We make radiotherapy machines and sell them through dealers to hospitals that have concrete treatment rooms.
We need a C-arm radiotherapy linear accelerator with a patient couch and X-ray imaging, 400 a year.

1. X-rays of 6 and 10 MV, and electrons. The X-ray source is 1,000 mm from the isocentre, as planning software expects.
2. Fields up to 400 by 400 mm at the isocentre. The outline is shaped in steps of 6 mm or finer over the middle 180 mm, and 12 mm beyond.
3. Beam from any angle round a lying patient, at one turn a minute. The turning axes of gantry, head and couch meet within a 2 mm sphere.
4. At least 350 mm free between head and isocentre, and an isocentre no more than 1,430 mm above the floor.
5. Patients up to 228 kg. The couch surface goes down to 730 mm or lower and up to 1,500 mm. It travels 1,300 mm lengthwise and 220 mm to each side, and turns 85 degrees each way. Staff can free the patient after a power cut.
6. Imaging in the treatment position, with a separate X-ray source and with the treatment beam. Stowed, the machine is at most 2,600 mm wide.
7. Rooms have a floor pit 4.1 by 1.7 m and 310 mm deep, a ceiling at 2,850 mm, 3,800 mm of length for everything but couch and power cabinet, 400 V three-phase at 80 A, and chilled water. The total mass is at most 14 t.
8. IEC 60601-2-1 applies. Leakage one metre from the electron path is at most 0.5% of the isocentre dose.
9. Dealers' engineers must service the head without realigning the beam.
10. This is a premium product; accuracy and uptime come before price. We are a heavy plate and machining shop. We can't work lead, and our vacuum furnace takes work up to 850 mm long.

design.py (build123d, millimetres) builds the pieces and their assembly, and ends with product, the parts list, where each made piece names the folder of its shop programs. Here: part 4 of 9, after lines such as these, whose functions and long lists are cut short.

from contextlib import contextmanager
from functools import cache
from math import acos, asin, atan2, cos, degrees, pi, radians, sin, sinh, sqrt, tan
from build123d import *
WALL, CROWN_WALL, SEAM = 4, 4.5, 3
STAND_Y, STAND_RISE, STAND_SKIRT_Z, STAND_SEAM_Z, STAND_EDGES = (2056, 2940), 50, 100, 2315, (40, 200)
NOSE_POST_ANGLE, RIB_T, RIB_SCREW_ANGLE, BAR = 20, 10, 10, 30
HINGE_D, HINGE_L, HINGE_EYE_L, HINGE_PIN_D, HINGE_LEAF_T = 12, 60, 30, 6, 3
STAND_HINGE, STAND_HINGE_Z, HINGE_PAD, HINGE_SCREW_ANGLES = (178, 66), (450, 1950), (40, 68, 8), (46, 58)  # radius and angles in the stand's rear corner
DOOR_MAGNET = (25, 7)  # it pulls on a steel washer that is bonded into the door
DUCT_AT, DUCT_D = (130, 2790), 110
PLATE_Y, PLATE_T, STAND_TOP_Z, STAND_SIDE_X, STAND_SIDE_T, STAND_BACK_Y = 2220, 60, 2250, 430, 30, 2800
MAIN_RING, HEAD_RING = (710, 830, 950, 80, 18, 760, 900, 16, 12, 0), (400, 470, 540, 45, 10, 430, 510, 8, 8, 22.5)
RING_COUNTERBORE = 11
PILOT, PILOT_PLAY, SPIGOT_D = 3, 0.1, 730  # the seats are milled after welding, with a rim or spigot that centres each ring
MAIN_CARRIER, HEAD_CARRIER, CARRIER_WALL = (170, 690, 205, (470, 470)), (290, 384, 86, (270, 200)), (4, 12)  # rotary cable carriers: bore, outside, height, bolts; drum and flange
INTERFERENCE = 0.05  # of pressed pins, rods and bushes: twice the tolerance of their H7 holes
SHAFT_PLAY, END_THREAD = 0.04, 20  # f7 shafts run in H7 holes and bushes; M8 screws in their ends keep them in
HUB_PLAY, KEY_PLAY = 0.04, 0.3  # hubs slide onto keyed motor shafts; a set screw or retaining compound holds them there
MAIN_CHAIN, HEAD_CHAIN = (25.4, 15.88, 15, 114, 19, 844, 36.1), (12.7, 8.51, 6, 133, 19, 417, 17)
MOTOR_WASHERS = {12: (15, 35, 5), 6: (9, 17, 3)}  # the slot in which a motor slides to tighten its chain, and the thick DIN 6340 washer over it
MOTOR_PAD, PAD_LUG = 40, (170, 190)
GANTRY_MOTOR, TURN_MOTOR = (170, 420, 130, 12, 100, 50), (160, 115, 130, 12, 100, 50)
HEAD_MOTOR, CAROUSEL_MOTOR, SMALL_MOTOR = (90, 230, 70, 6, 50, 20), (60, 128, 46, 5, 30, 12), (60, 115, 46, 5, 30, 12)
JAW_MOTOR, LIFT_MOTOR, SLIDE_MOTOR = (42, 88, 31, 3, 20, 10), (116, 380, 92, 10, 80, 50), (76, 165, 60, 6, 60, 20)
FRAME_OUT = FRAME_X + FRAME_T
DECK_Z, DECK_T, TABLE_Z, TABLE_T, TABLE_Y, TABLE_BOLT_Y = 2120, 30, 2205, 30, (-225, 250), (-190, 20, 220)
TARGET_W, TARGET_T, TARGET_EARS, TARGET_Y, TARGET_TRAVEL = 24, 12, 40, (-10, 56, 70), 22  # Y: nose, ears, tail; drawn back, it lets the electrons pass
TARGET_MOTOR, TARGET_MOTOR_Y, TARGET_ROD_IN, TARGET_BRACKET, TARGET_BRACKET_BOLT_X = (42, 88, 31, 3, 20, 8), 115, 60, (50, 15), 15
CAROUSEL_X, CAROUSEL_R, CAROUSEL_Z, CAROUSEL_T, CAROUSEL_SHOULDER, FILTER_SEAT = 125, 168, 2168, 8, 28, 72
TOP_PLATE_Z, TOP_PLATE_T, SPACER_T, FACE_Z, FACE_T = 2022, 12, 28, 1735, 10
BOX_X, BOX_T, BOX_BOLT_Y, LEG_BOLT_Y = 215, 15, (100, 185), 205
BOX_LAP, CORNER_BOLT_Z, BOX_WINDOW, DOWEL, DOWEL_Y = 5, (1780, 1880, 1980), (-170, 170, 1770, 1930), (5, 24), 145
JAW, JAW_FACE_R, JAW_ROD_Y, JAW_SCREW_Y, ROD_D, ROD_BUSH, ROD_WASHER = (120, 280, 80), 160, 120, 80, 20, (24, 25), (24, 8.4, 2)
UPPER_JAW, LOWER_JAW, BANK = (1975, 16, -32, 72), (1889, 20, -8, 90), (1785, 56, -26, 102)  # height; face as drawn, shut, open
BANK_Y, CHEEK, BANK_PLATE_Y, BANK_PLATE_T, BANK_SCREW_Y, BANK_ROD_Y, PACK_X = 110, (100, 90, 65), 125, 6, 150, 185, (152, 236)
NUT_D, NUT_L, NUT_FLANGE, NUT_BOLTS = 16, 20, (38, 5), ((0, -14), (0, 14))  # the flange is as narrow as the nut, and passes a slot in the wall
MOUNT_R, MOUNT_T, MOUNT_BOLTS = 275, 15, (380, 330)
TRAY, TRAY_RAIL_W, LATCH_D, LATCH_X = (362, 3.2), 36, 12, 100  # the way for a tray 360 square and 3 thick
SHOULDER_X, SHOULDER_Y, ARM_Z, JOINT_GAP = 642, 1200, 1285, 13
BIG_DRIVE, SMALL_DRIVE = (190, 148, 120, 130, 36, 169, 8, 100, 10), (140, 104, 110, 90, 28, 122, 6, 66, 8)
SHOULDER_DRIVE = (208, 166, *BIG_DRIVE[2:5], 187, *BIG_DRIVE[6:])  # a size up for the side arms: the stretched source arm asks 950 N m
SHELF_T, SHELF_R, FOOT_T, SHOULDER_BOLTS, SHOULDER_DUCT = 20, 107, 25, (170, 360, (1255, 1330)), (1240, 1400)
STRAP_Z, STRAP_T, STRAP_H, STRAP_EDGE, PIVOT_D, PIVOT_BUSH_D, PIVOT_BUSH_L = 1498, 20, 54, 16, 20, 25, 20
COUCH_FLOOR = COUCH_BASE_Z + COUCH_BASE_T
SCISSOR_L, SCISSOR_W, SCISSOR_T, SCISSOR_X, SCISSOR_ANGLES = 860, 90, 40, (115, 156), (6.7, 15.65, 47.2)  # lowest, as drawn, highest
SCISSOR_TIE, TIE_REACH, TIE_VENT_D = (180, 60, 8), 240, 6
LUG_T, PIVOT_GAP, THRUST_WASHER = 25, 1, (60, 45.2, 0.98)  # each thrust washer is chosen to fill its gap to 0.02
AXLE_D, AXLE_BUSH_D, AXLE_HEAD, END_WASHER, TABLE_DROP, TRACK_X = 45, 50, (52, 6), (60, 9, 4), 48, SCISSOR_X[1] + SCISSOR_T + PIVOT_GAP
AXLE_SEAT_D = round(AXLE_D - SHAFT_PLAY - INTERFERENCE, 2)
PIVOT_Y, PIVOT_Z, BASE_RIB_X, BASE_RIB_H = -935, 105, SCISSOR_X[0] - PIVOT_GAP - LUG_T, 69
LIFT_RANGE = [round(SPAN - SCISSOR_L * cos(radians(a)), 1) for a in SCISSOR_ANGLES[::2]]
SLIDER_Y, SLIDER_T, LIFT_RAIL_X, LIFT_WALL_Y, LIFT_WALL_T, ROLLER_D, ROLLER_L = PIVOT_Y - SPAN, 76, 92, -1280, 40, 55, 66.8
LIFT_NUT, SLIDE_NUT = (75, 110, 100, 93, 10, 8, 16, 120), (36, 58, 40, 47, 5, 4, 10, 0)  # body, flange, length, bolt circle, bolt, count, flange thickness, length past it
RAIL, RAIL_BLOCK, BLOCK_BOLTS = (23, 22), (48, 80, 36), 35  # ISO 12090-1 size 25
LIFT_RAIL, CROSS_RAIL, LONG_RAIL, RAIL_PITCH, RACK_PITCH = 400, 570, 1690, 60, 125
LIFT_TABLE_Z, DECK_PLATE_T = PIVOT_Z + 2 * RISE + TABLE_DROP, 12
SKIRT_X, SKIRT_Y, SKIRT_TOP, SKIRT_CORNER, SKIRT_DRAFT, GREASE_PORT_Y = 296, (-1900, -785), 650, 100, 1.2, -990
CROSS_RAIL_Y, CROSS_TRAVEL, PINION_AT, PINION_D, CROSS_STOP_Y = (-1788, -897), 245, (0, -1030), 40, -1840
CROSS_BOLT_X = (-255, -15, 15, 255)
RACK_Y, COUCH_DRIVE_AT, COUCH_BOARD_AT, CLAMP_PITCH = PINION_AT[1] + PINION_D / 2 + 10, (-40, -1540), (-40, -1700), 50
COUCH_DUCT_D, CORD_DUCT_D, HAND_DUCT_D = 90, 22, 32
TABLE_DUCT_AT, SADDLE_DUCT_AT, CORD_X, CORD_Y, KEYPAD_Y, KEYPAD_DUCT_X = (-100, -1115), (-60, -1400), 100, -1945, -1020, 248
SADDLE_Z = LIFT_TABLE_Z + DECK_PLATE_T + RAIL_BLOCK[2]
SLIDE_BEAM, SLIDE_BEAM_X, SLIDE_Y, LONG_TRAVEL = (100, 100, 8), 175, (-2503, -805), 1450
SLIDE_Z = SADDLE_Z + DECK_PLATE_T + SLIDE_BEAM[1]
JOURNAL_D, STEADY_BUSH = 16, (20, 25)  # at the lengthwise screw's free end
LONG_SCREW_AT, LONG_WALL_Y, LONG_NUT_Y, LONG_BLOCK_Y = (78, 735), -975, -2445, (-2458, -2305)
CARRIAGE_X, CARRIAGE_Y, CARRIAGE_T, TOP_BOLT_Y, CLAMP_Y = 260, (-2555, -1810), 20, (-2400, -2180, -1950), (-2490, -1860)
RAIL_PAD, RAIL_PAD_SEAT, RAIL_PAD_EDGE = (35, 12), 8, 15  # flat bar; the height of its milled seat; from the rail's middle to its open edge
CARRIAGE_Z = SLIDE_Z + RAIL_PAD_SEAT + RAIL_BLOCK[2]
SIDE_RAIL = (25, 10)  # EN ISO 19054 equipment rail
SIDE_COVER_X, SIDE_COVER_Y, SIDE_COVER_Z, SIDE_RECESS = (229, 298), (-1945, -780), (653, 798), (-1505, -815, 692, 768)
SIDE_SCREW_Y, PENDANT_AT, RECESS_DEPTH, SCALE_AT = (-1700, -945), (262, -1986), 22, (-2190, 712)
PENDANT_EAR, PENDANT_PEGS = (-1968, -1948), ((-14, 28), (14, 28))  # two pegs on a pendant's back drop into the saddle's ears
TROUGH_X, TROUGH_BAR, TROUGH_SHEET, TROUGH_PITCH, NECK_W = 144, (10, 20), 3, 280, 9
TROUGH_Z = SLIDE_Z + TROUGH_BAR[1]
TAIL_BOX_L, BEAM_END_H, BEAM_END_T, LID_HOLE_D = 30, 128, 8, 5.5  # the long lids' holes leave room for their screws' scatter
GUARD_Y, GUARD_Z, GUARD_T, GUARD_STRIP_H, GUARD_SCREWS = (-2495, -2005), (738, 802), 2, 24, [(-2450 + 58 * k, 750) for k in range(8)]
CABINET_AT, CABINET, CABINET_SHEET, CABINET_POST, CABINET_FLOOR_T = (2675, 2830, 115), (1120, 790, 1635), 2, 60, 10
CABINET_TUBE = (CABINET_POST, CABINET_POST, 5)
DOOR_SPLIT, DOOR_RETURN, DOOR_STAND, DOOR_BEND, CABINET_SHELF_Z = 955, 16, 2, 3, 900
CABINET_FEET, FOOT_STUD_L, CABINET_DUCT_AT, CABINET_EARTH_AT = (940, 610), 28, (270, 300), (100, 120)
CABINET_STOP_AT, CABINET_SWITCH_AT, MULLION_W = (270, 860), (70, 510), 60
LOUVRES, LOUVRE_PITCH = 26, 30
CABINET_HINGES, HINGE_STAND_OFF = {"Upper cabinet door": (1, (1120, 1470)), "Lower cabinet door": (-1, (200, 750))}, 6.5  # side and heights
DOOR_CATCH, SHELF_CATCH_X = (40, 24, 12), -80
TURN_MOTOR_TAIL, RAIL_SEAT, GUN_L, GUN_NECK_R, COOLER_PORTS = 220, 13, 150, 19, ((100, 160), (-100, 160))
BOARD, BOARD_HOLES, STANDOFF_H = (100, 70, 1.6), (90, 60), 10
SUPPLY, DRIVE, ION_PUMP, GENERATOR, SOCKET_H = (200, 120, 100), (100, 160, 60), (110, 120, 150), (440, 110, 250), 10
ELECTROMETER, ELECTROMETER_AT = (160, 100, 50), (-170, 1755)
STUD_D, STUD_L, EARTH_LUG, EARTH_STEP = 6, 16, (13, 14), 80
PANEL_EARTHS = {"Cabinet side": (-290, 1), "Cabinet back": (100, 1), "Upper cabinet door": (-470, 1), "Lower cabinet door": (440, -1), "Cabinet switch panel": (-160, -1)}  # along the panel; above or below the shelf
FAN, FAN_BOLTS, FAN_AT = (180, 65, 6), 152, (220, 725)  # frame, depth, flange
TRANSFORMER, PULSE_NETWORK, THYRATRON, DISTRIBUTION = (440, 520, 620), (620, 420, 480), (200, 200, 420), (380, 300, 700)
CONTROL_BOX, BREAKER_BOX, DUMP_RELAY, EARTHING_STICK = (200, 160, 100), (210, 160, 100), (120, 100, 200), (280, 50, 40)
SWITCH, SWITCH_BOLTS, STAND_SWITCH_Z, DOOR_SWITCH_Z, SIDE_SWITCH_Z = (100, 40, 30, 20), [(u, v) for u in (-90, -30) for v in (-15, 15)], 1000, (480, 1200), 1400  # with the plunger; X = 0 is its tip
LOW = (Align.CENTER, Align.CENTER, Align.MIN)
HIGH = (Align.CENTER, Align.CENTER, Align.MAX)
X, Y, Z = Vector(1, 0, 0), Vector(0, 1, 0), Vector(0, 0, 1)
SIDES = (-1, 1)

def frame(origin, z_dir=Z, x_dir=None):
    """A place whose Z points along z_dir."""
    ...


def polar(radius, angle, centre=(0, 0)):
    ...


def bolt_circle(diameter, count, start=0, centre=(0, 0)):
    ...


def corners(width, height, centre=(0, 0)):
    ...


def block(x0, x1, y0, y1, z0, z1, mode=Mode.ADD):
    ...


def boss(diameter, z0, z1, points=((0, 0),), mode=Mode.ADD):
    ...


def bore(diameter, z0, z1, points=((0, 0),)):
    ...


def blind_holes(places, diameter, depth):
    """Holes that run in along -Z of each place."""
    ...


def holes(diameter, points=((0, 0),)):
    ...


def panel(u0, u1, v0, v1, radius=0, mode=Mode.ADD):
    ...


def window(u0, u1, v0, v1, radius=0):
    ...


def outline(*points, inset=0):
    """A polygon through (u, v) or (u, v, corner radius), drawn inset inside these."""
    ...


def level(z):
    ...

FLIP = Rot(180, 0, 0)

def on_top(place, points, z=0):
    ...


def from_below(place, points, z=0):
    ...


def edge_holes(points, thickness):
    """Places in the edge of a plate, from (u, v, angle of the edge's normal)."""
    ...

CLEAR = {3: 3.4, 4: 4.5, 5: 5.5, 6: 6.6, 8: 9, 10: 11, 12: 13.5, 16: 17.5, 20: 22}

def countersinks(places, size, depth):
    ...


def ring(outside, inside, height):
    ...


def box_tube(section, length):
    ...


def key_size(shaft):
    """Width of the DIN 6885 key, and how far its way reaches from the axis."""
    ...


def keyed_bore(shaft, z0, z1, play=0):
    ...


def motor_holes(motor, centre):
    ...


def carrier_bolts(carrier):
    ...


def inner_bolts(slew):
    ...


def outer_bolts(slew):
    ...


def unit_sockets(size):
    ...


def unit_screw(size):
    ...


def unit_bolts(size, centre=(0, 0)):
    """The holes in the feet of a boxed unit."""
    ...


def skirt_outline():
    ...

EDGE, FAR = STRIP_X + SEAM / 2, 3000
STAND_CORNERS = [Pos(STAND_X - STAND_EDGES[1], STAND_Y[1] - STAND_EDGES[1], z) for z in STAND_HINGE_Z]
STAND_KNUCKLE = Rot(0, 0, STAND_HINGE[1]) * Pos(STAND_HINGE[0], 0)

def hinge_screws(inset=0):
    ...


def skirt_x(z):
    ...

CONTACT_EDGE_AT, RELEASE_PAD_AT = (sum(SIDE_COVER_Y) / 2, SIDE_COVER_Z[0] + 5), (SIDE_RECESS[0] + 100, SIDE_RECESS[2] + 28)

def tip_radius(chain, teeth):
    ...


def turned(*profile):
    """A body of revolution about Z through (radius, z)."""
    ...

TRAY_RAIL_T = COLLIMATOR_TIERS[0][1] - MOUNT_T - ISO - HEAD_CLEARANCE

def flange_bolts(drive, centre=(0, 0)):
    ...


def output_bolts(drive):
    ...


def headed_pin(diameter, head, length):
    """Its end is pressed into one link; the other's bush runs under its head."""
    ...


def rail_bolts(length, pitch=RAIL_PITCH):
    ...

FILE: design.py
def scissor_link(ends, middle):
    with BuildPart() as part:
        with BuildSketch():
            SlotCenterToCenter(SCISSOR_L, SCISSOR_W)
            holes(ends, [(s * SCISSOR_L / 2, 0) for s in SIDES])
            holes(middle)
        extrude(amount=SCISSOR_T)
    return part.part


def make_inner_scissor_link():
    with BuildPart() as part:
        add(scissor_link(AXLE_D, AXLE_BUSH_D))
        bore(TIE_VENT_D, 0, SCISSOR_T, [(s * TIE_REACH, 0) for s in SIDES])
    return part.part

def make_outer_scissor_link():
    return scissor_link(AXLE_BUSH_D, AXLE_SEAT_D)


def make_scissor_tie():
    return box_tube(SCISSOR_TIE, 2 * SCISSOR_X[0])


ROLLER_PIN_L = TRACK_X + LUG_T + PIVOT_GAP - SCISSOR_X[0]


def make_scissor_pin():
    """It is pressed into the link; its journal carries a track roller, and none of the screw's pull."""
    with BuildPart() as part:
        add(headed_pin(AXLE_D, AXLE_HEAD, SCISSOR_T))
        add(level(-ROLLER_PIN_L) * pin(AXLE_D - SHAFT_PLAY, ROLLER_PIN_L))
        blind_holes([level(-ROLLER_PIN_L) * FLIP], 8, END_THREAD)
    return part.part


def make_end_washer():
    return ring(*END_WASHER)


def make_roller_track():
    r = ROLLER_D / 2
    with BuildPart() as part:
        with BuildSketch():
            panel(LIFT_RANGE[0] - r - 20, LIFT_RANGE[1] + r + 20, -r - 30, TABLE_DROP, 4)
            window(LIFT_RANGE[0] - r - 2, LIFT_RANGE[1] + r + 2, -r - 0.3, r + 0.05, 15)
        extrude(amount=LUG_T)
    return part.part


def nut_bolts(nut):
    return bolt_circle(nut[3], nut[5], 180 / nut[5])


SLIDER_SEAT, SLIDER_WING = COUCH_FLOOR + RAIL_BLOCK[2] - PIVOT_Z, 61


def slider_outline(half):
    """A boss for the nut, and two wings that lie on the rail blocks."""
    top = SLIDER_SEAT + SLIDER_WING
    right = [(56, -56, 20), (56, SLIDER_SEAT, 11), (half, SLIDER_SEAT), (half, top), (56, top, 11), (56, 75, 20)]
    return outline(*right, *[(-x, *rest) for x, *rest in right[::-1]])


def make_lift_slider():
    half = SCISSOR_X[0] + SCISSOR_T
    with BuildPart() as part:
        extrude(slider_outline(half), SLIDER_T, dir=Z)
        with Locations(frame((0, 0, SLIDER_T / 2), X)):
            Cylinder((AXLE_D - SHAFT_PLAY) / 2, AXLE_L)
        bore(LIFT_NUT[0] + 1, 0, SLIDER_T)
        blind_holes(from_below(Pos(), nut_bolts(LIFT_NUT)), LIFT_NUT[4], 24)
        blind_holes(edge_holes([(s * AXLE_L / 2, 0, 90 - 90 * s) for s in SIDES], SLIDER_T), 8, END_THREAD)
        blind_holes([frame((s * LIFT_RAIL_X + u, SLIDER_SEAT + SLIDER_WING, SLIDER_T / 2 + v), Y) for s in SIDES for u, v in corners(BLOCK_BOLTS, BLOCK_BOLTS)], CLEAR[6], SLIDER_WING)
    return part.part


def motor_wall(motor, drop, width, thickness):
    with BuildPart() as part:
        with BuildSketch():
            add(outline((-width / 2, -drop), (width / 2, -drop), (width / 2, motor[0] / 2 + 3, 8), (-width / 2, motor[0] / 2 + 3, 8)))
            motor_holes(motor, (0, 0))
        extrude(amount=thickness)
    return part.part


def make_lift_wall():
    """Open at the top, so that the motor lifts out with its screw."""
    with BuildPart() as part:
        add(motor_wall(LIFT_MOTOR, PIVOT_Z - COUCH_FLOOR, 2 * (BASE_RIB_X + LUG_T), LIFT_WALL_T))
        block(-LIFT_MOTOR[5] / 2 - 2, LIFT_MOTOR[5] / 2 + 2, 0, LIFT_MOTOR[0], 0, LIFT_WALL_T, Mode.SUBTRACT)
    return part.part


def make_slide_wall():
    return motor_wall(SLIDE_MOTOR, LONG_SCREW_AT[1] - SADDLE_Z - DECK_PLATE_T, 84, DECK_PLATE_T)


def make_lift_table():
    inset = SKIRT_X - skirt_x(LIFT_TABLE_Z + DECK_PLATE_T) + WALL + 0.05
    with BuildPart() as part:
        with BuildSketch():
            add(outline(*skirt_outline(), inset=inset))
            holes(6, [(u, y) for y in CROSS_RAIL_Y for u in rail_bolts(CROSS_RAIL)] + [(u, RACK_Y) for u in rail_bolts(CROSS_RAIL, RACK_PITCH)])
            window(-CROSS_TRAVEL - 8, CROSS_TRAVEL + 8, CROSS_STOP_Y - 10, CROSS_STOP_Y + 10, 4)
            holes(COUCH_DUCT_D, [TABLE_DUCT_AT])
        extrude(amount=DECK_PLATE_T)
        blind_holes(edge_holes([(s * (SKIRT_X - inset), y, 90 - 90 * s) for s in SIDES for y in SIDE_SCREW_Y], DECK_PLATE_T), 5, 12)
    return part.part


CORD_DUCTS = [(s * x, y) for s in SIDES for x, y in ((CORD_X, CORD_Y), (KEYPAD_DUCT_X, KEYPAD_Y - 60), (KEYPAD_DUCT_X, RELEASE_PAD_AT[0]))]
SADDLE_BOLTS = [(x, y + s * BLOCK_BOLTS / 2) for y in CROSS_RAIL_Y for x in CROSS_BOLT_X for s in SIDES]
TROUGH_SCREW_Y = [sum(SLIDE_Y) / 2 + v for v in rail_bolts(LONG_RAIL, TROUGH_PITCH)]


def make_saddle_plate():
    half = SIDE_COVER_X[1] - WALL
    with BuildPart() as part:
        with BuildSketch():
            panel(-half, half, SIDE_COVER_Y[0] + 24, SIDE_COVER_Y[1] - 24, 4)
            panel(-SIDE_COVER_X[0] + 4, SIDE_COVER_X[0] - 4, PENDANT_EAR[0], SIDE_COVER_Y[0] + 30)
            panel(-half, half, *PENDANT_EAR, 6)
            holes(CLEAR[8], [(s * PENDANT_AT[0] + u, PENDANT_AT[1] + v) for s in SIDES for u, v in PENDANT_PEGS])
            holes(CLEAR[6], SADDLE_BOLTS)
            motor_holes(SMALL_MOTOR, PINION_AT)
            holes(16, [(0, CROSS_STOP_Y)])
            holes(COUCH_DUCT_D, [SADDLE_DUCT_AT])
            holes(CORD_DUCT_D, CORD_DUCTS)
            holes(5, unit_bolts(DRIVE, COUCH_DRIVE_AT))
            holes(3, corners(*BOARD_HOLES, COUCH_BOARD_AT))
        extrude(amount=DECK_PLATE_T)
        blind_holes(edge_holes([(s * half, y, 90 - 90 * s) for s in SIDES for y in SIDE_SCREW_Y], DECK_PLATE_T), 5, 12)
    return part.part


def make_slide_beam():
    length = SLIDE_Y[1] - SLIDE_Y[0]
    with BuildPart() as part:
        add(box_tube(SLIDE_BEAM, length))
        blind_holes([frame((0, SLIDE_BEAM[1] / 2, length / 2 + v), Y) for v in rail_bolts(LONG_RAIL)], CLEAR[8], SLIDE_BEAM[2])
        for s in SIDES:
            blind_holes([frame((s * (SLIDE_BEAM_X - TROUGH_X), SLIDE_BEAM[1] / 2, SLIDE_Y[1] - y), Y) for y in TROUGH_SCREW_Y], 4, SLIDE_BEAM[2])
            blind_holes([frame((s * SLIDE_BEAM[0] / 2, z - SLIDE_Z + SLIDE_BEAM[1] / 2, SLIDE_Y[1] - y), s * X) for y, z in GUARD_SCREWS], 4, SLIDE_BEAM[2])
    return part.part


def make_rail_pad():
    """Both pads get their seat and the rail's shoulder in one set-up when the saddle is welded: level to 0.05, parallel to 0.02."""
    (width, height), half = RAIL_PAD, LONG_RAIL / 2
    with BuildPart() as part:
        block(-RAIL_PAD_EDGE, width - RAIL_PAD_EDGE, -half, half, 0, height)
        block(-RAIL_PAD_EDGE, RAIL[0] / 2, -half, half, RAIL_PAD_SEAT, height, Mode.SUBTRACT)
        bore(6, 0, RAIL_PAD_SEAT, [(0, v) for v in rail_bolts(LONG_RAIL)])
    return part.part


def guard_plate(top):
    with BuildPart() as part:
        with BuildSketch():
            panel(*GUARD_Y, GUARD_Z[0], top, 3)
            holes(CLEAR[4], GUARD_SCREWS)
        extrude(amount=GUARD_T)
    return part.part


def make_rail_guard():
    return guard_plate(GUARD_Z[1])


def make_guard_strip():
    return guard_plate(GUARD_Z[0] + GUARD_STRIP_H)


def make_trough_bar():
    width, height = TROUGH_BAR
    with BuildPart() as part:
        block(-width / 2, width / 2, *SLIDE_Y, 0, height)
        bore(CLEAR[4], 0, height, [(0, y) for y in TROUGH_SCREW_Y])
    return part.part


def trough_lid(s):
    """Two lids close the trough between the beams, but for a slit of 11 in which the nut bracket runs."""
    with BuildPart() as part:
        with BuildSketch():
            panel(s * (TROUGH_X + TROUGH_BAR[0] / 2), LONG_SCREW_AT[0] + s * (NECK_W / 2 + 1), *SLIDE_Y, 2)
            holes(LID_HOLE_D, [(s * TROUGH_X, y) for y in TROUGH_SCREW_Y])
        extrude(amount=TROUGH_SHEET)
    return part.part


def make_wide_trough_lid():
    return trough_lid(-1)


def make_narrow_trough_lid():
    return trough_lid(1)


def make_trough_floor():
    with BuildPart() as part:
        with BuildSketch():
            panel(-SLIDE_BEAM_X, SLIDE_BEAM_X, SLIDE_Y[0], PENDANT_EAR[0], 2)
        extrude(amount=TROUGH_SHEET)
    return part.part


def make_trough_end():
    with BuildPart() as part:
        with BuildSketch():
            panel(SLIDE_BEAM[0] / 2 - SLIDE_BEAM_X, LONG_SCREW_AT[0] - SLIDE_MOTOR[0] / 2 - 2, 0, SLIDE_BEAM[1] + TROUGH_BAR[1])
        extrude(amount=TROUGH_SHEET)
    return part.part


def make_beam_cap():
    with BuildPart() as part:
        with BuildSketch():
            RectangleRounded(*SLIDE_BEAM[:2], 2 * SLIDE_BEAM[2])
        extrude(amount=4)
    return part.part


def make_beam_end():
    """It closes a beam's rear end, and its rail's."""
    with BuildPart() as part:
        with BuildSketch():
            panel(-SLIDE_BEAM[0] / 2, SLIDE_BEAM[0] / 2, -SLIDE_BEAM[1] / 2, BEAM_END_H - SLIDE_BEAM[1] / 2, 6)
        extrude(amount=BEAM_END_T)
    return part.part


def make_tail_plate():
    with BuildPart() as part:
        with BuildSketch():
            panel(SLIDE_BEAM[0] / 2 - SLIDE_BEAM_X, SLIDE_BEAM_X - SLIDE_BEAM[0] / 2, -SLIDE_BEAM[1] / 2, BEAM_END_H - SLIDE_BEAM[1] / 2 - 4)
        extrude(amount=TROUGH_SHEET)
    return part.part


def make_tail_box():
    return box_tube(SLIDE_BEAM, TAIL_BOX_L)


def make_screw_steady():
    with BuildPart() as part:
        with BuildSketch():
            add(outline((-24, -24, 12), (SLIDE_BEAM_X - SLIDE_BEAM[0] / 2 - LONG_SCREW_AT[0], -24), (SLIDE_BEAM_X - SLIDE_BEAM[0] / 2 - LONG_SCREW_AT[0], 24), (-24, 24, 12)))
            holes(STEADY_BUSH[0])
        extrude(amount=SHELF_T)
    return part.part


def make_nut_bracket():
    top, lid = CARRIAGE_Z - LONG_SCREW_AT[1], TROUGH_Z - LONG_SCREW_AT[1]
    with BuildPart() as part:
        with BuildSketch():
            add(outline((-36, -32, 12), (36, -32, 12), (36, top), (-36, top)))
            for s in SIDES:
                window(s * NECK_W / 2, s * FAR, lid - 10, lid + 6, 2)
            holes(SLIDE_NUT[0] + 1)
            holes(SLIDE_NUT[4], nut_bolts(SLIDE_NUT))
        extrude(amount=SHELF_T)
        blind_holes(edge_holes([(s * 22, top, 90) for s in SIDES], SHELF_T), 6, 14)
    return part.part


TOP_BOLTS = [(s * (CARRIAGE_X - BAR / 2), y) for s in SIDES for y in TOP_BOLT_Y]
CARRIAGE_BOLTS = [p for s in SIDES for y in LONG_BLOCK_Y for p in corners(BLOCK_BOLTS, BLOCK_BOLTS, (s * SLIDE_BEAM_X, y))]
BRACKET_BOLTS = [(LONG_SCREW_AT[0] + s * 22, LONG_NUT_Y - SHELF_T / 2) for s in SIDES]


def make_carriage_plate():
    with BuildPart() as part:
        with BuildSketch():
            panel(-CARRIAGE_X, CARRIAGE_X, *CARRIAGE_Y, 12)
            holes(CLEAR[6], CARRIAGE_BOLTS + BRACKET_BOLTS)
            holes(CLEAR[8], TOP_BOLTS)
        extrude(amount=CARRIAGE_T)
    return part.part


def make_top_bearer():
    with BuildPart() as part:
        block(-BAR / 2, BAR / 2, *CARRIAGE_Y, 0, BAR)
        bore(CLEAR[8], 0, BAR, [(0, y) for y in TOP_BOLT_Y])
        blind_holes([frame((BAR / 2, y + s * CLAMP_PITCH / 2, BAR / 2), X) for y in CLAMP_Y for s in SIDES], 6, BAR)
    return part.part


def make_rail_clamp():
    with BuildPart() as part:
        with BuildSketch():
            RectangleRounded(CLAMP_PITCH + 50, BAR - 2, 6)
            holes(CLEAR[6], [(s * CLAMP_PITCH / 2, 0) for s in SIDES])
        extrude(amount=8)
    return part.part


def make_accessory_rail():
    with BuildPart() as part:
        Box(CLAMP_Y[1] - CLAMP_Y[0] + CLAMP_PITCH + 30, *SIDE_RAIL, align=LOW)
        countersinks([Pos(k * (CLAMP_Y[1] - CLAMP_Y[0]) / 2 + s * CLAMP_PITCH / 2, 0, SIDE_RAIL[1]) for k in SIDES for s in SIDES], 6, SIDE_RAIL[1])
    return part.part


# ======== Modulator cabinet ========
CABINET_UNITS = (("Charging transformer", TRANSFORMER, (-240, 0)), ("Distribution unit", DISTRIBUTION, (270, -100)))
SHELF_UNITS = (
    ("Pulse network", PULSE_NETWORK, (-150, 30)), ("Thyratron", THYRATRON, (340, 30)),
    ("Modulator controller", CONTROL_BOX, (330, -220)), ("Dump relay", DUMP_RELAY, (60, -260)),
    ("Earthing stick", EARTHING_STICK, (-300, -250)), ("Earthing stick", EARTHING_STICK, (-250, 320)),
)
CABINET_POSTS = corners(CABINET[0] - CABINET_POST, CABINET[1] - CABINET_POST)
CABINET_SCREW_Z = (120, DOOR_SPLIT - 120, DOOR_SPLIT + 120, CABINET[2] - 120)


def earth_stud_at(name):
    along, way = PANEL_EARTHS[name]
    return along, CABINET_SHELF_Z + CABINET_FLOOR_T * (way > 0) + way * EARTH_STEP


def make_cabinet_floor():
    with BuildPart() as part:
        with BuildSketch():
            RectangleRounded(*CABINET[:2], 8)
            holes(CLEAR[16], corners(*CABINET_FEET))
            holes(STUD_D, [CABINET_EARTH_AT])
            holes(8, [p for _, size, at in CABINET_UNITS for p in unit_bolts(size, at)])
            holes(DUCT_D, [CABINET_DUCT_AT])
        extrude(amount=CABINET_FLOOR_T)
    return part.part


def make_cabinet_shelf():
    side, back, *doors = (along for along, _ in PANEL_EARTHS.values())
    x, y = (size / 2 - EARTH_STEP for size in CABINET[:2])
    with BuildPart() as part:
        with BuildSketch():
            Rectangle(CABINET[0] - 2 * CABINET_POST, CABINET[1] - 20)
            for _, size, at in SHELF_UNITS:
                holes(unit_screw(size)[0], unit_bolts(size, at))
            holes(STUD_D, [(x, side), (-x, -side), (back, y)] + [(-along, -y) for along in doors])
            holes(5, [(SHELF_CATCH_X, (CABINET_POST - CABINET[1]) / 2)])
            holes(DUCT_D, [CABINET_DUCT_AT])
        extrude(amount=CABINET_FLOOR_T)
    return part.part


def make_cabinet_post():
    with BuildPart() as part:
        add(box_tube(CABINET_TUBE, CABINET[2] - CABINET_FLOOR_T))
        blind_holes([frame((*polar(CABINET_POST / 2, a), z + rise - CABINET_FLOOR_T), (*polar(1, a), 0)) for z in CABINET_SCREW_Z for a, rise in ((0, 20), (90, 0), (180, 20), (270, 0))], 5, CABINET_TUBE[2])
        blind_holes([frame((CABINET_POST / 2, 0, z + v - CABINET_FLOOR_T), X) for z in DOOR_SWITCH_Z for _, v in SWITCH_BOLTS[2:]], 5, CABINET_TUBE[2])
        blind_holes([frame((0, CABINET_POST / 2, SIDE_SWITCH_Z + v - CABINET_FLOOR_T), Y) for _, v in SWITCH_BOLTS[2:]], 5, CABINET_TUBE[2])
    return part.part


MULLION_SCREWS = [(MULLION_W / 4, z) for z in CABINET_SCREW_Z[:2]]
BACK_SCREWS = [(x, z) for x, _ in CABINET_POSTS[::2] for z in CABINET_SCREW_Z]
SWITCH_PANEL_SCREWS = BACK_SCREWS[:2] + [(-x, z) for x, z in MULLION_SCREWS]


def make_cabinet_mullion():
    with BuildPart() as part:
        with BuildSketch():
            panel(-MULLION_W / 2, MULLION_W / 2, CABINET_FLOOR_T, CABINET_SHELF_Z + CABINET_FLOOR_T)
            holes(5, MULLION_SCREWS)
        extrude(amount=CABINET_FLOOR_T)
    return part.part


def make_cabinet_roof():
    with BuildPart() as part:
        with BuildSketch():
            RectangleRounded(CABINET[0] + 2 * CABINET_SHEET, CABINET[1] + 2 * DOOR_STAND, 6)
        extrude(amount=3)
    return part.part


def make_cabinet_side():
    width, height = CABINET[1] - 2 * (DOOR_RETURN - DOOR_STAND) - 2 * SEAM, CABINET[2] - 1
    with BuildPart() as part:
        with BuildSketch():
            panel(-width / 2, width / 2, 0, height, 2)
            holes(CLEAR[5], [(y, z + 20) for _, y in CABINET_POSTS[:2] for z in CABINET_SCREW_Z[::3]])
            holes(STUD_D, corners(FAN_BOLTS, FAN_BOLTS, FAN_AT) + [earth_stud_at("Cabinet side")])
            with Locations((0, 80 + LOUVRES * LOUVRE_PITCH / 2)), GridLocations(220, LOUVRE_PITCH, 3, LOUVRES):
                SlotOverall(205, 8, mode=Mode.SUBTRACT)
        extrude(amount=CABINET_SHEET)
    return part.part


def cabinet_door(name, z0, z1, side=0, fixings=(), buttons=()):
    """A panel with its upright edges folded back, or one side of it; its outside lies at Z = 0."""
    half = CABINET[0] / 2 + CABINET_SHEET
    with BuildPart() as part:
        with BuildSketch(Plane.XZ.offset(-z1)):
            panel(-half, half, 0, 2 * DOOR_RETURN, DOOR_BEND + CABINET_SHEET)
            window(CABINET_SHEET - half, half - CABINET_SHEET, CABINET_SHEET, 3 * DOOR_RETURN, DOOR_BEND)
            window(-FAR, FAR, DOOR_RETURN, FAR)
        extrude(amount=z1 - z0)
        if fixings:
            bore(CLEAR[5], 0, CABINET_SHEET, fixings)
        bore(STUD_D, 0, CABINET_SHEET, [earth_stud_at(name)])
        if side:
            block(side * SEAM / 2, -side * FAR, z0, z1, 0, DOOR_RETURN, Mode.SUBTRACT)
        if buttons:
            bore(22.5, 0, CABINET_SHEET, [(-x, z) for x, z in buttons])
    return part.part


def make_lower_cabinet_door():
    return cabinet_door("Lower cabinet door", 0, DOOR_SPLIT - SEAM, 1)


def make_cabinet_switch_panel():
    """It stays on, with its wires, when the doors are opened."""
    return cabinet_door("Cabinet switch panel", 0, DOOR_SPLIT - SEAM, -1, SWITCH_PANEL_SCREWS, (CABINET_STOP_AT, CABINET_SWITCH_AT))


def make_upper_cabinet_door():
    return cabinet_door("Upper cabinet door", DOOR_SPLIT + SEAM, CABINET[2] - 1)


def make_cabinet_back():
    return cabinet_door("Cabinet back", 0, CABINET[2] - 1, fixings=BACK_SCREWS)


def make_node_board():
    with BuildPart() as part:
        with BuildSketch():
            Rectangle(*BOARD[:2])
            holes(3.2, corners(*BOARD_HOLES))
        extrude(amount=BOARD[2])
    return part.part


# ======== Standard parts and bought units ========
CAP_HEAD = {3: 5.5, 4: 7, 5: 8.5, 6: 10, 8: 13, 10: 16, 12: 18, 16: 24, 20: 30}
KEY = {3: 2.5, 4: 3, 5: 4, 6: 5, 8: 6, 10: 8, 12: 10, 16: 14, 20: 17}
STANDARDS = {"White": "ISO10642", "Cap": "ISO4762", "Button": "ISO7380", "Sunk": "ISO10642", "Set": "ISO4026"}


@cache
def screw(kind, size, length):
    r = size / 2
    head = {
        "Cap": [(r, 0), (CAP_HEAD[size] / 2, 0), (CAP_HEAD[size] / 2, size)],
        "Button": [(r, 0), (0.93 * size, 0), (0.86 * size, 0.22 * size), (0.42 * size, 0.55 * size)],
        "Sunk": [(r, -0.62 * size), (1.12 * size, 0)],
        "Set": [(r, 0)],
    }[kind]
    top = head[-1][1]
    with BuildPart() as part:
        add(turned((0, -length), (r, -length), *head, (0, top)))
        with BuildSketch(Plane.XY.offset(top)):
            RegularPolygon(KEY[size] * (0.5 if kind == "Cap" else 0.38), 6, major_radius=False)
        extrude(amount=-0.4 * size, mode=Mode.SUBTRACT)
    return part.part


def tapped(places, size, depth, male=False, pitch=None):
    """The threads of a bought part, running in along -Z of each place."""
    pitch = pitch or {3: 0.5, 4: 0.7, 5: 0.8, 6: 1, 8: 1.25, 10: 1.5, 12: 1.75, 16: 2}[size]
    return [{"male": male, "d": size, "pitch": pitch, "from": list(at.position), "to": list((at * level(-depth)).position)} for at in places]


def hexagon(flats, height, hole=0):
    with BuildPart() as part:
        with BuildSketch():
            RegularPolygon(flats / 2, 6, major_radius=False)
            if hole:
                holes(hole)
        extrude(amount=height)
    return part.part


WEIGHT_ROD_L = 2 * FRAME_OUT + 50


def make_weight_rod():
    return turned((0, 0), (10, 0), (10, -WEIGHT_ROD_L), (0, -WEIGHT_ROD_L))


def make_weight_nut():
    return hexagon(30, 18, 20)


def make_large_nut():
    return hexagon(24, 14.8, 16)


def make_small_nut():
    return hexagon(10, 5.2, 6)


def make_large_washer():
    return ring(MOTOR_WASHERS[12][1], 13, MOTOR_WASHERS[12][2])


def make_small_washer():
    return ring(MOTOR_WASHERS[6][1], 6.4, MOTOR_WASHERS[6][2])


def make_clinch_stud():
    with BuildPart() as part:
        boss(STUD_D, 0, STUD_L)
    return part.part


def make_earth_lug():
    reach, height = EARTH_LUG
    with BuildPart() as part:
        with BuildSketch(), Locations((reach / 2, 0)):
            SlotCenterToCenter(reach, 12)
        extrude(amount=1)
        boss(6, 0, height, [(reach, 0)])
        bore(6.4, 0, 1)
    return part.part


def grommet(hole, plate):
    """Its flange lies on Z = 0; its lip snaps behind the plate."""
    r = hole / 2
    return turned((r - 1.5, 2), (r + 3, 2), (r + 3, 0), (r, 0), (r, -plate), (r + 0.7, -plate), (r - 0.5, -plate - 2), (r - 1.5, -plate - 2))


def make_board_standoff():
    with BuildPart() as part:
        add(hexagon(5.5, STANDOFF_H))
        boss(3, -6, 0)
        blind_holes([level(STANDOFF_H)], 3, 7.2)
    return part.part


def pin(diameter, length):
    r = diameter / 2
    return turned((0, 0), (r - 0.6, 0), (r, 0.6), (r, length - 0.6), (r - 0.6, length), (0, length))


AXLE_L, FORK_PIN_L, GUIDE_ROD_L = 2 * (SCISSOR_X[1] + SCISSOR_T), SCISSOR_X[1] + LUG_T - BASE_RIB_X, 2 * (BOX_X + BOX_T)


def shaft_ends(length):
    return [FLIP, level(length)]


def tapped_shaft(diameter, length):
    with BuildPart() as part:
        add(pin(diameter - SHAFT_PLAY, length))
        blind_holes(shaft_ends(length), 8, END_THREAD)
    return part.part


def make_scissor_axle():
    return tapped_shaft(AXLE_D, AXLE_L)


def make_fork_pin():
    return tapped_shaft(AXLE_D, FORK_PIN_L)


def make_guide_rod():
    return tapped_shaft(ROD_D, GUIDE_ROD_L)


def make_rod_washer():
    return ring(*ROD_WASHER)


def make_tray_latch():
    """Its sprung nose is pushed in by hand to let the tray pass."""
    r = LATCH_D / 2
    return turned((0, -TRAY_RAIL_T), (r - 3, -TRAY_RAIL_T), (r - 2, 1 - TRAY_RAIL_T), (r - 2, 0), (r, 0), (r, MOUNT_T), (0, MOUNT_T))


def make_dowel():
    return pin(*DOWEL)


def make_rod_bush():
    return ring(ROD_BUSH[0] + INTERFERENCE, ROD_D, ROD_BUSH[1])


def make_steady_bush():
    return ring(STEADY_BUSH[0] + INTERFERENCE, JOURNAL_D, STEADY_BUSH[1])


def make_pivot_bush():
    return ring(PIVOT_BUSH_D + INTERFERENCE, PIVOT_D + 0.12, PIVOT_BUSH_L)


def make_scissor_bush():
    return ring(AXLE_BUSH_D + INTERFERENCE, AXLE_D, LUG_T)


def make_link_bush():
    return ring(AXLE_BUSH_D + INTERFERENCE, AXLE_D, SCISSOR_T)


def make_thrust_washer():
    return ring(*THRUST_WASHER)


def make_track_roller():
    return ring(ROLLER_D, AXLE_D + 0.12, ROLLER_L)


def slewing_outer(slew, sunk):
    with BuildPart() as part:
        add(ring(slew[2], slew[1], slew[3]))
        if sunk:
            bore(CLEAR[slew[7]], 0, slew[3], outer_bolts(slew))
            bore(CAP_HEAD[slew[7]] + 2, slew[3] - 20, slew[3], outer_bolts(slew))
        else:
            bore(slew[7], 0, 25, outer_bolts(slew))
    return part.part


def slewing_inner(slew, sunk):
    top = slew[3] + slew[4]
    with BuildPart() as part:
        add(level(slew[4]) * ring(slew[1] - 0.1, slew[0], slew[3]))
        if sunk:
            bore(CLEAR[slew[7]], 0, top, inner_bolts(slew))
            bore(CAP_HEAD[slew[7]] + 2, 0, slew[4] + RING_COUNTERBORE, inner_bolts(slew))
        else:
            add(level(top) * ring(SPIGOT_D - PILOT_PLAY, slew[0], PILOT))
            bore(slew[7], top - 45, top, inner_bolts(slew))
    return part.part


def make_main_outer_ring():
    return slewing_outer(MAIN_RING, True)


def make_main_inner_ring():
    return slewing_inner(MAIN_RING, False)


def make_head_outer_ring():
    return slewing_outer(HEAD_RING, False)


def make_head_inner_ring():
    return slewing_inner(HEAD_RING, True)


def carrier_holes(carrier, rotor):
    return on_top(Pos(), carrier_bolts(carrier), carrier[2]) if rotor else from_below(Pos(), carrier_bolts(carrier))


def carrier_half(carrier, rotor):
    """A flange and a drum. Between the halves a divided energy chain rolls back on itself; it is left undrawn"""
    (inside, outside, height, _), (drum, flange) = carrier, CARRIER_WALL
    with BuildPart() as part:
        if rotor:
            add(level(height - flange) * ring(outside, inside, flange))
            add(level(2) * ring(inside + 2 * drum, inside, height - 2))
        else:
            add(ring(outside, inside + 2 * drum + 2, flange))
            add(ring(outside, outside - 2 * drum, height - flange - 2))
        blind_holes(carrier_holes(carrier, rotor), 6, flange)
    return part.part


def make_main_carrier():
    return carrier_half(MAIN_CARRIER, False)


def make_main_carrier_rotor():
    return carrier_half(MAIN_CARRIER, True)


def make_head_carrier():
    return carrier_half(HEAD_CARRIER, False)


def make_head_carrier_rotor():
    return carrier_half(HEAD_CARRIER, True)


def chain_loop(chain, grow):
    big, small = (tip_radius(chain, teeth) + grow for teeth in chain[3:5])
    angle, far = degrees(acos((big - small) / chain[5])), (chain[5], 0)
    with BuildSketch() as sketch:
        with BuildLine():
            ThreePointArc(polar(big, angle), (-big, 0), polar(big, -angle))
            ThreePointArc(polar(small, -angle, far), polar(small, 0, far), polar(small, angle, far))
            for s in SIDES:
                Line(polar(big, s * angle), polar(small, s * angle, far))
        make_face()
    return sketch.sketch.face()


def roller_chain(chain):
    side = (chain[6] - chain[2]) / 2
    with BuildPart() as part:
        extrude(level(-side) * chain_loop(chain, 0.35 * chain[0]), chain[2] + 2 * side, dir=Z)
        extrude(level(-0.5) * chain_loop(chain, 0.05), chain[2] + 1, dir=Z, mode=Mode.SUBTRACT)
        extrude(level(-side) * chain_loop(chain, -0.4 * chain[0]), chain[2] + 2 * side, dir=Z, mode=Mode.SUBTRACT)
    return part.part


def make_main_chain():
    return roller_chain(MAIN_CHAIN)


def make_head_chain():
    return roller_chain(HEAD_CHAIN)


def motor_bolts(motor):
    return on_top(Pos(), corners(motor[2], motor[2]))


def gearmotor(motor, right_angle=False):
    """Gearhead, servo motor, brake, encoder and socket behind the face at Z = 0."""
    flange, length, _, bolt, pilot, shaft = motor
    with BuildPart() as part:
        with BuildSketch():
            RectangleRounded(flange, flange, flange / 10)
        extrude(amount=-length if right_angle else -0.3 * length)
        boss(pilot, 0, 3)
        if right_angle:
            with Locations(frame((0, flange / 2, -length / 2), Y)):
                Cylinder(45, TURN_MOTOR_TAIL, align=LOW)
        else:
            for share, end in ((0.86, 0.72), (0.8, 0.86), (0.7, 0.96), (0.25, 1)):
                boss(share * flange, -end * length, -1)
        bore(shaft + 0.1, -20, 3)
        blind_holes(motor_bolts(motor), bolt, 3 * bolt)
    return part.part


def keyed_shaft(shaft, length, key):
    width, reach = key_size(shaft)
    with BuildPart() as part:
        boss(shaft - HUB_PLAY, -20, length)
        block(0, reach - KEY_PLAY, (HUB_PLAY - width) / 2, (width - HUB_PLAY) / 2, length - key, length)
    return part.part


SPROCKET_STAND = MAIN_RING[3] + MAIN_RING[4]
HEAD_SPROCKET_Z = TOP_PLATE_Z + TOP_PLATE_T + SPACER_T
PINION_STAND = SPROCKET_STAND - PILOT - MOTOR_PAD  # the gantry's 21.7 kN of peak chain pull bend the shaft with 1360 N m, 110 MPa


def make_gantry_motor():
    return gearmotor(GANTRY_MOTOR)


def make_gantry_motor_shaft():
    return keyed_shaft(GANTRY_MOTOR[5], PINION_STAND + 18, 63)


def make_turn_motor():
    return gearmotor(TURN_MOTOR, True)


def make_turn_motor_shaft():
    return keyed_shaft(TURN_MOTOR[5], PINION_STAND + 16, 63)


def make_head_motor():
    return gearmotor(HEAD_MOTOR)


def make_head_motor_shaft():
    return keyed_shaft(HEAD_MOTOR[5], DECK_Z + DECK_T - HEAD_SPROCKET_Z + 3, 28)


def make_small_motor():
    return gearmotor(SMALL_MOTOR)


CAROUSEL_SHAFT_L = TABLE_Z + TABLE_T - CAROUSEL_Z - 0.5


def make_carousel_motor():
    return gearmotor(CAROUSEL_MOTOR)


def make_carousel_motor_shaft():
    """A screw in its end draws the carousel against its shoulder."""
    with BuildPart() as part:
        add(keyed_shaft(CAROUSEL_MOTOR[5], CAROUSEL_SHAFT_L, 16))
        boss(CAROUSEL_SHOULDER, 4, TABLE_Z + TABLE_T - CAROUSEL_Z - CAROUSEL_T)
        blind_holes([level(CAROUSEL_SHAFT_L)], 6, 18)
    return part.part


def make_cross_motor_shaft():
    return keyed_shaft(SMALL_MOTOR[5], DECK_PLATE_T + RAIL_BLOCK[2] - 2, 20)


def make_jaw_motor():
    return gearmotor(JAW_MOTOR)

def make_target_actuator():
    with BuildPart() as part:
        add(gearmotor(TARGET_MOTOR))
        bore(TARGET_MOTOR[5] + 0.1, -TARGET_ROD_IN, 0)
    return part.part


TARGET_ROD_OUT = TARGET_MOTOR_Y - TARGET_Y[2]


def make_target_rod():
    with BuildPart() as part:
        boss(TARGET_MOTOR[5], TARGET_TRAVEL - TARGET_ROD_IN, TARGET_ROD_OUT)
        boss(5, TARGET_ROD_OUT, TARGET_ROD_OUT + 8)
    return part.part


def make_lift_motor():
    return gearmotor(LIFT_MOTOR)


def make_slide_motor():
    return gearmotor(SLIDE_MOTOR)


def spindle(diameter, near, far, journal=0):
    """A motor's own screw, with a stop collar at each end of the nut's way."""
    with BuildPart() as part:
        boss(diameter, -20, far + 4)
        boss(1.3 * diameter, near - 4, near)
        boss(1.3 * diameter, far, far + 4)
        if journal:
            boss(JOURNAL_D - SHAFT_PLAY, far, far + journal)
    return part.part


def jaw_spindle(axis, length):
    back = BOX_X + BOX_T - length
    return spindle(JAW_MOTOR[5], back - axis[3] - NUT_FLANGE[1], back - axis[2] + NUT_L)


def make_upper_jaw_screw():
    return jaw_spindle(UPPER_JAW, JAW[0])


def make_lower_jaw_screw():
    return jaw_spindle(LOWER_JAW, JAW[0])


def make_bank_screw():
    return jaw_spindle(BANK, CHEEK[0])


def make_jaw_nut():
    """Its flange bears on the jaw at Z = 0."""
    with BuildPart() as part:
        with BuildSketch():
            SlotOverall(NUT_FLANGE[0], NUT_D, rotation=90)
            holes(CLEAR[4], NUT_BOLTS)
        extrude(amount=-NUT_FLANGE[1])
        boss(NUT_D - 0.2, 0, NUT_L)
        bore(JAW_MOTOR[5] + 0.1, -NUT_FLANGE[1], NUT_L)
    return part.part


def ball_nut(nut, shaft):
    """The flange lies on Z = 0."""
    body, flange, length, _, bolt, _, thickness, nose = nut
    with BuildPart() as part:
        boss(flange, 0, thickness)
        boss(body, thickness - length, thickness + nose)
        bore(shaft + 0.1, -length, thickness + nose)
        bore(CLEAR[bolt], 0, thickness, nut_bolts(nut))
    return part.part


def make_lift_nut():
    return ball_nut(LIFT_NUT, LIFT_MOTOR[5])


def make_slide_nut():
    return ball_nut(SLIDE_NUT, SLIDE_MOTOR[5])


def make_lift_screw():
    near = LIFT_WALL_Y - SLIDER_Y - SLIDER_T / 2 - LIFT_NUT[6]
    return spindle(LIFT_MOTOR[5], near - LIFT_RANGE[1] - LIFT_NUT[7], near - LIFT_RANGE[0] + LIFT_NUT[2])


def make_slide_screw():
    near = LONG_WALL_Y - LONG_NUT_Y - SLIDE_NUT[6]
    return spindle(SLIDE_MOTOR[5], near - LONG_TRAVEL, near + SLIDE_NUT[2], 26)


def actuator_case(drive):
    with BuildPart() as part:
        boss(drive[0], 3, JOINT_GAP)
        boss(drive[1] - 0.1, JOINT_GAP, JOINT_GAP + 0.55 * drive[2])
        boss(0.85 * drive[1], JOINT_GAP, JOINT_GAP + drive[2])
        bore(drive[3] + 0.1, 0, 26)
        bore(drive[4] + 10.1, 0, JOINT_GAP + drive[2])
        countersinks(from_below(Pos(), flange_bolts(drive), 3), drive[6], JOINT_GAP - 3)
    return part.part


def actuator_output(drive):
    with BuildPart() as part:
        boss(drive[3], 0, 26)
        boss(drive[4] + 10, 0, JOINT_GAP + drive[2])
        boss(drive[4] + 13.7, -4, 0)
        bore(drive[4], -4, JOINT_GAP + drive[2])
        bore(drive[8], 0, 23, output_bolts(drive))
    return part.part


def make_shoulder_actuator():
    return actuator_case(SHOULDER_DRIVE)


def make_shoulder_actuator_output():
    return actuator_output(SHOULDER_DRIVE)


def make_arm_actuator():
    return actuator_case(BIG_DRIVE)


def make_arm_actuator_output():
    return actuator_output(BIG_DRIVE)


def make_wrist_actuator():
    return actuator_case(SMALL_DRIVE)


def make_wrist_actuator_output():
    return actuator_output(SMALL_DRIVE)


def profile_rail(length):
    points = [(0, v) for v in rail_bolts(length)]
    with BuildPart() as part:
        Box(RAIL[0], length, RAIL[1], align=LOW)
        for s in SIDES:
            block(s * 9, s * 12, -length, length, 10, 16, Mode.SUBTRACT)
        bore(CLEAR[6], 0, RAIL[1], points)
        bore(11, RAIL_SEAT, RAIL[1], points)
    return part.part


def make_lift_rail():
    return profile_rail(LIFT_RAIL)


def make_cross_rail():
    return profile_rail(CROSS_RAIL)


def make_long_rail():
    return profile_rail(LONG_RAIL)


BLOCK_HOLES = on_top(Pos(), corners(BLOCK_BOLTS, BLOCK_BOLTS), RAIL_BLOCK[2])
CROSS_SLIDE_HOLES = on_top(Pos(), [(s * BLOCK_BOLTS / 2, v) for s in SIDES for v in CROSS_BOLT_X], RAIL_BLOCK[2])


def rail_runner(length, bolts):
    width, _, height = RAIL_BLOCK
    with BuildPart() as part:
        block(-width / 2, width / 2, -length / 2, length / 2, 5.5, height)
        block(-RAIL[0] / 2 - 0.03, RAIL[0] / 2 + 0.03, -length, length, 0, RAIL[1] + 0.03, Mode.SUBTRACT)
        for s in SIDES:
            block(s * 9.5, s * 12, -length / 2, length / 2, 10.03, 15.97)
        blind_holes(bolts, 6, 11)
    return part.part


def make_rail_block():
    return rail_runner(RAIL_BLOCK[1], BLOCK_HOLES)


def make_cross_slide():
    """As long as its rail, so that 325 stay engaged at the end of the travel; the rail's screws go in through it."""
    with BuildPart() as part:
        add(rail_runner(CROSS_RAIL, CROSS_SLIDE_HOLES))
        bore(11, RAIL[1], RAIL_BLOCK[2], [(0, v) for v in rail_bolts(CROSS_RAIL)])
    return part.part


def make_cross_rack():
    points = [(0, v) for v in rail_bolts(CROSS_RAIL, RACK_PITCH)]
    with BuildPart() as part:
        Box(19.8, CROSS_RAIL, RAIL[1], align=LOW)
        bore(CLEAR[6], 0, RAIL[1], points)
        bore(11, RAIL_SEAT, RAIL[1], points)
    return part.part


def make_cross_pinion():
    with BuildPart() as part:
        boss(PINION_D, 0, 20)
        keyed_bore(SMALL_MOTOR[5], 0, 20)
    return part.part


def boxed_unit(size, fins=0, round_top=False, sockets=True):
    """A unit on a foot plate 5 thick, with keyed sockets on top."""
    length, width, height = size
    with BuildPart() as part:
        Box(length + 40, width, 5, align=LOW)
        bore(CLEAR[unit_screw(size)[0]], 0, 5, unit_bolts(size))
        with BuildSketch():
            RectangleRounded(length, width, min(length, width) * (0.45 if round_top else 0.05))
        extrude(amount=height)
        for k in range(fins):
            y = width * ((k + 1) / (fins + 1) - 0.5)
            block(-length, -0.15 * length, y - 3, y + 3, height - 15, height, Mode.SUBTRACT)
        if sockets:
            with BuildSketch(Plane.XY.offset(height)), Locations(*unit_sockets(size)):
                Polygon((-9, -7), (9, -7), (9, 3), (5, 7), (-9, 7), align=None)
            extrude(amount=SOCKET_H)
    return part.part


def make_motor_supply():
    return boxed_unit(SUPPLY, 7)


def make_logic_supply():
    return boxed_unit(SUPPLY, 5)


def make_mains_servo_drive():
    return boxed_unit(SUPPLY, 8)


def make_kv_generator():
    return boxed_unit(GENERATOR, 6)


def make_axis_servo_drive():
    return boxed_unit(DRIVE, 9)


def make_breaker_box():
    return boxed_unit(BREAKER_BOX)


def make_magnet_supply():
    return boxed_unit(SUPPLY, 9)


def make_couch_battery():
    return boxed_unit(SUPPLY, 2)


def make_fuse_box():
    return boxed_unit(SUPPLY)


def make_rf_driver():
    return boxed_unit(SUPPLY, 6)


def make_gun_driver():
    return boxed_unit(SUPPLY, 4)


def make_electrometer():
    return boxed_unit(ELECTROMETER)


def make_gas_unit():
    return boxed_unit(SUPPLY, round_top=True)


def make_modulator_controller():
    return boxed_unit(CONTROL_BOX, 4)


def make_dump_relay():
    return boxed_unit(DUMP_RELAY, round_top=True)


def make_earthing_stick():
    """It lies, pushed together, in two clips on its foot."""
    length, width, height = EARTHING_STICK
    with BuildPart() as part:
        Box(length + 40, width, 5, align=LOW)
        bore(CLEAR[5], 0, 5, unit_bolts(EARTHING_STICK))
        boss(16, 0, height, [(s * length / 3, 0) for s in SIDES])
        with Locations(frame((0, 0, height), X)):
            Cylinder(13, length - 20)
    return part.part


def make_door_switch():
    """The shut door holds its plunger in."""
    length, width, height, plunger = SWITCH
    with BuildPart() as part:
        block(-length, -plunger, -width / 2, width / 2, 0, height)
        with Locations(frame((0, 0, height / 2), X)):
            Cylinder(5, plunger, align=HIGH)
        bore(CLEAR[5], 0, height, SWITCH_BOLTS)
    return part.part


def hinge_barrel(leaf, knuckle=Pos()):
    """A hinge's fixed half: two knuckles and the pin between them."""
    with BuildPart() as part:
        extrude(leaf, HINGE_L / 2, both=True)
        with Locations(knuckle):
            Cylinder(HINGE_D / 2, HINGE_L)
            Cylinder(HINGE_D / 2 + 0.3, HINGE_EYE_L + 0.1, mode=Mode.SUBTRACT)
            Cylinder(HINGE_PIN_D / 2, HINGE_L)
    return part.part


def hinge_eye(reach):
    with BuildPart() as part:
        with BuildSketch():
            Circle(HINGE_D / 2)
            panel(0, reach, -HINGE_LEAF_T / 2, HINGE_LEAF_T / 2)
            holes(HINGE_PIN_D + 0.08)
        extrude(amount=HINGE_EYE_L / 2, both=True)
    return part.part


def make_stand_hinge():
    """Its arm is welded to the rear edge of the stand's side plate."""
    (x, y), corner = polar(*STAND_HINGE), STAND_CORNERS[0].position
    u, v = STAND_SIDE_X + STAND_SIDE_T / 2 - corner.X, STAND_BACK_Y - corner.Y
    return hinge_barrel(outline((x - 4, y), (x + 4, y), (u + 4, v), (u - 4, v)), STAND_KNUCKLE)


def make_stand_hinge_leaf():
    (start, end, thickness), radius = HINGE_PAD, STAND_EDGES[1] - WALL
    with BuildPart() as part:
        with BuildSketch(Plane.XZ.rotated((0, 0, start))):
            panel(radius - thickness, radius, -HINGE_EYE_L / 2, HINGE_EYE_L / 2)
        revolve(axis=Axis.Z, revolution_arc=end - start)
        add(STAND_KNUCKLE * hinge_eye(radius - thickness / 2 - STAND_HINGE[0]))
        blind_holes(hinge_screws(WALL), 5, thickness + 1)
    return part.part


def make_cabinet_hinge():
    """Its tab passes between door and side, and is welded to the post."""
    with BuildSketch() as tab:
        panel(-1.2, 1.2, -HINGE_STAND_OFF - CABINET_SHEET, 0)
    return hinge_barrel(tab.sketch)


def make_cabinet_hinge_leaf():
    reach = SEAM / 2 + DOOR_RETURN - DOOR_BEND - CABINET_SHEET
    with BuildPart() as part:
        add(hinge_eye(reach))
        block(HINGE_STAND_OFF, reach, -HINGE_STAND_OFF, 0, -HINGE_EYE_L / 2, HINGE_EYE_L / 2)
    return part.part


def make_door_magnet():
    with BuildPart() as part:
        boss(DOOR_MAGNET[0], 0, DOOR_MAGNET[1])
        boss(5, -8, 0)
    return part.part


def make_door_catch():
    """Its poles hold the shut door at X = 0."""
    length, width, height = DOOR_CATCH
    with BuildPart() as part:
        block(-length, 0, -width / 2, width / 2, 0, height)
        bore(CLEAR[5], 0, height, [(-CABINET_POST / 2, 0)])
    return part.part


def make_ion_pump():
    return boxed_unit(ION_PUMP, round_top=True)


def make_charging_transformer():
    return boxed_unit(TRANSFORMER, 12)


def make_distribution_unit():
    return boxed_unit(DISTRIBUTION)


def make_thyratron():
    return boxed_unit(THYRATRON, round_top=True)
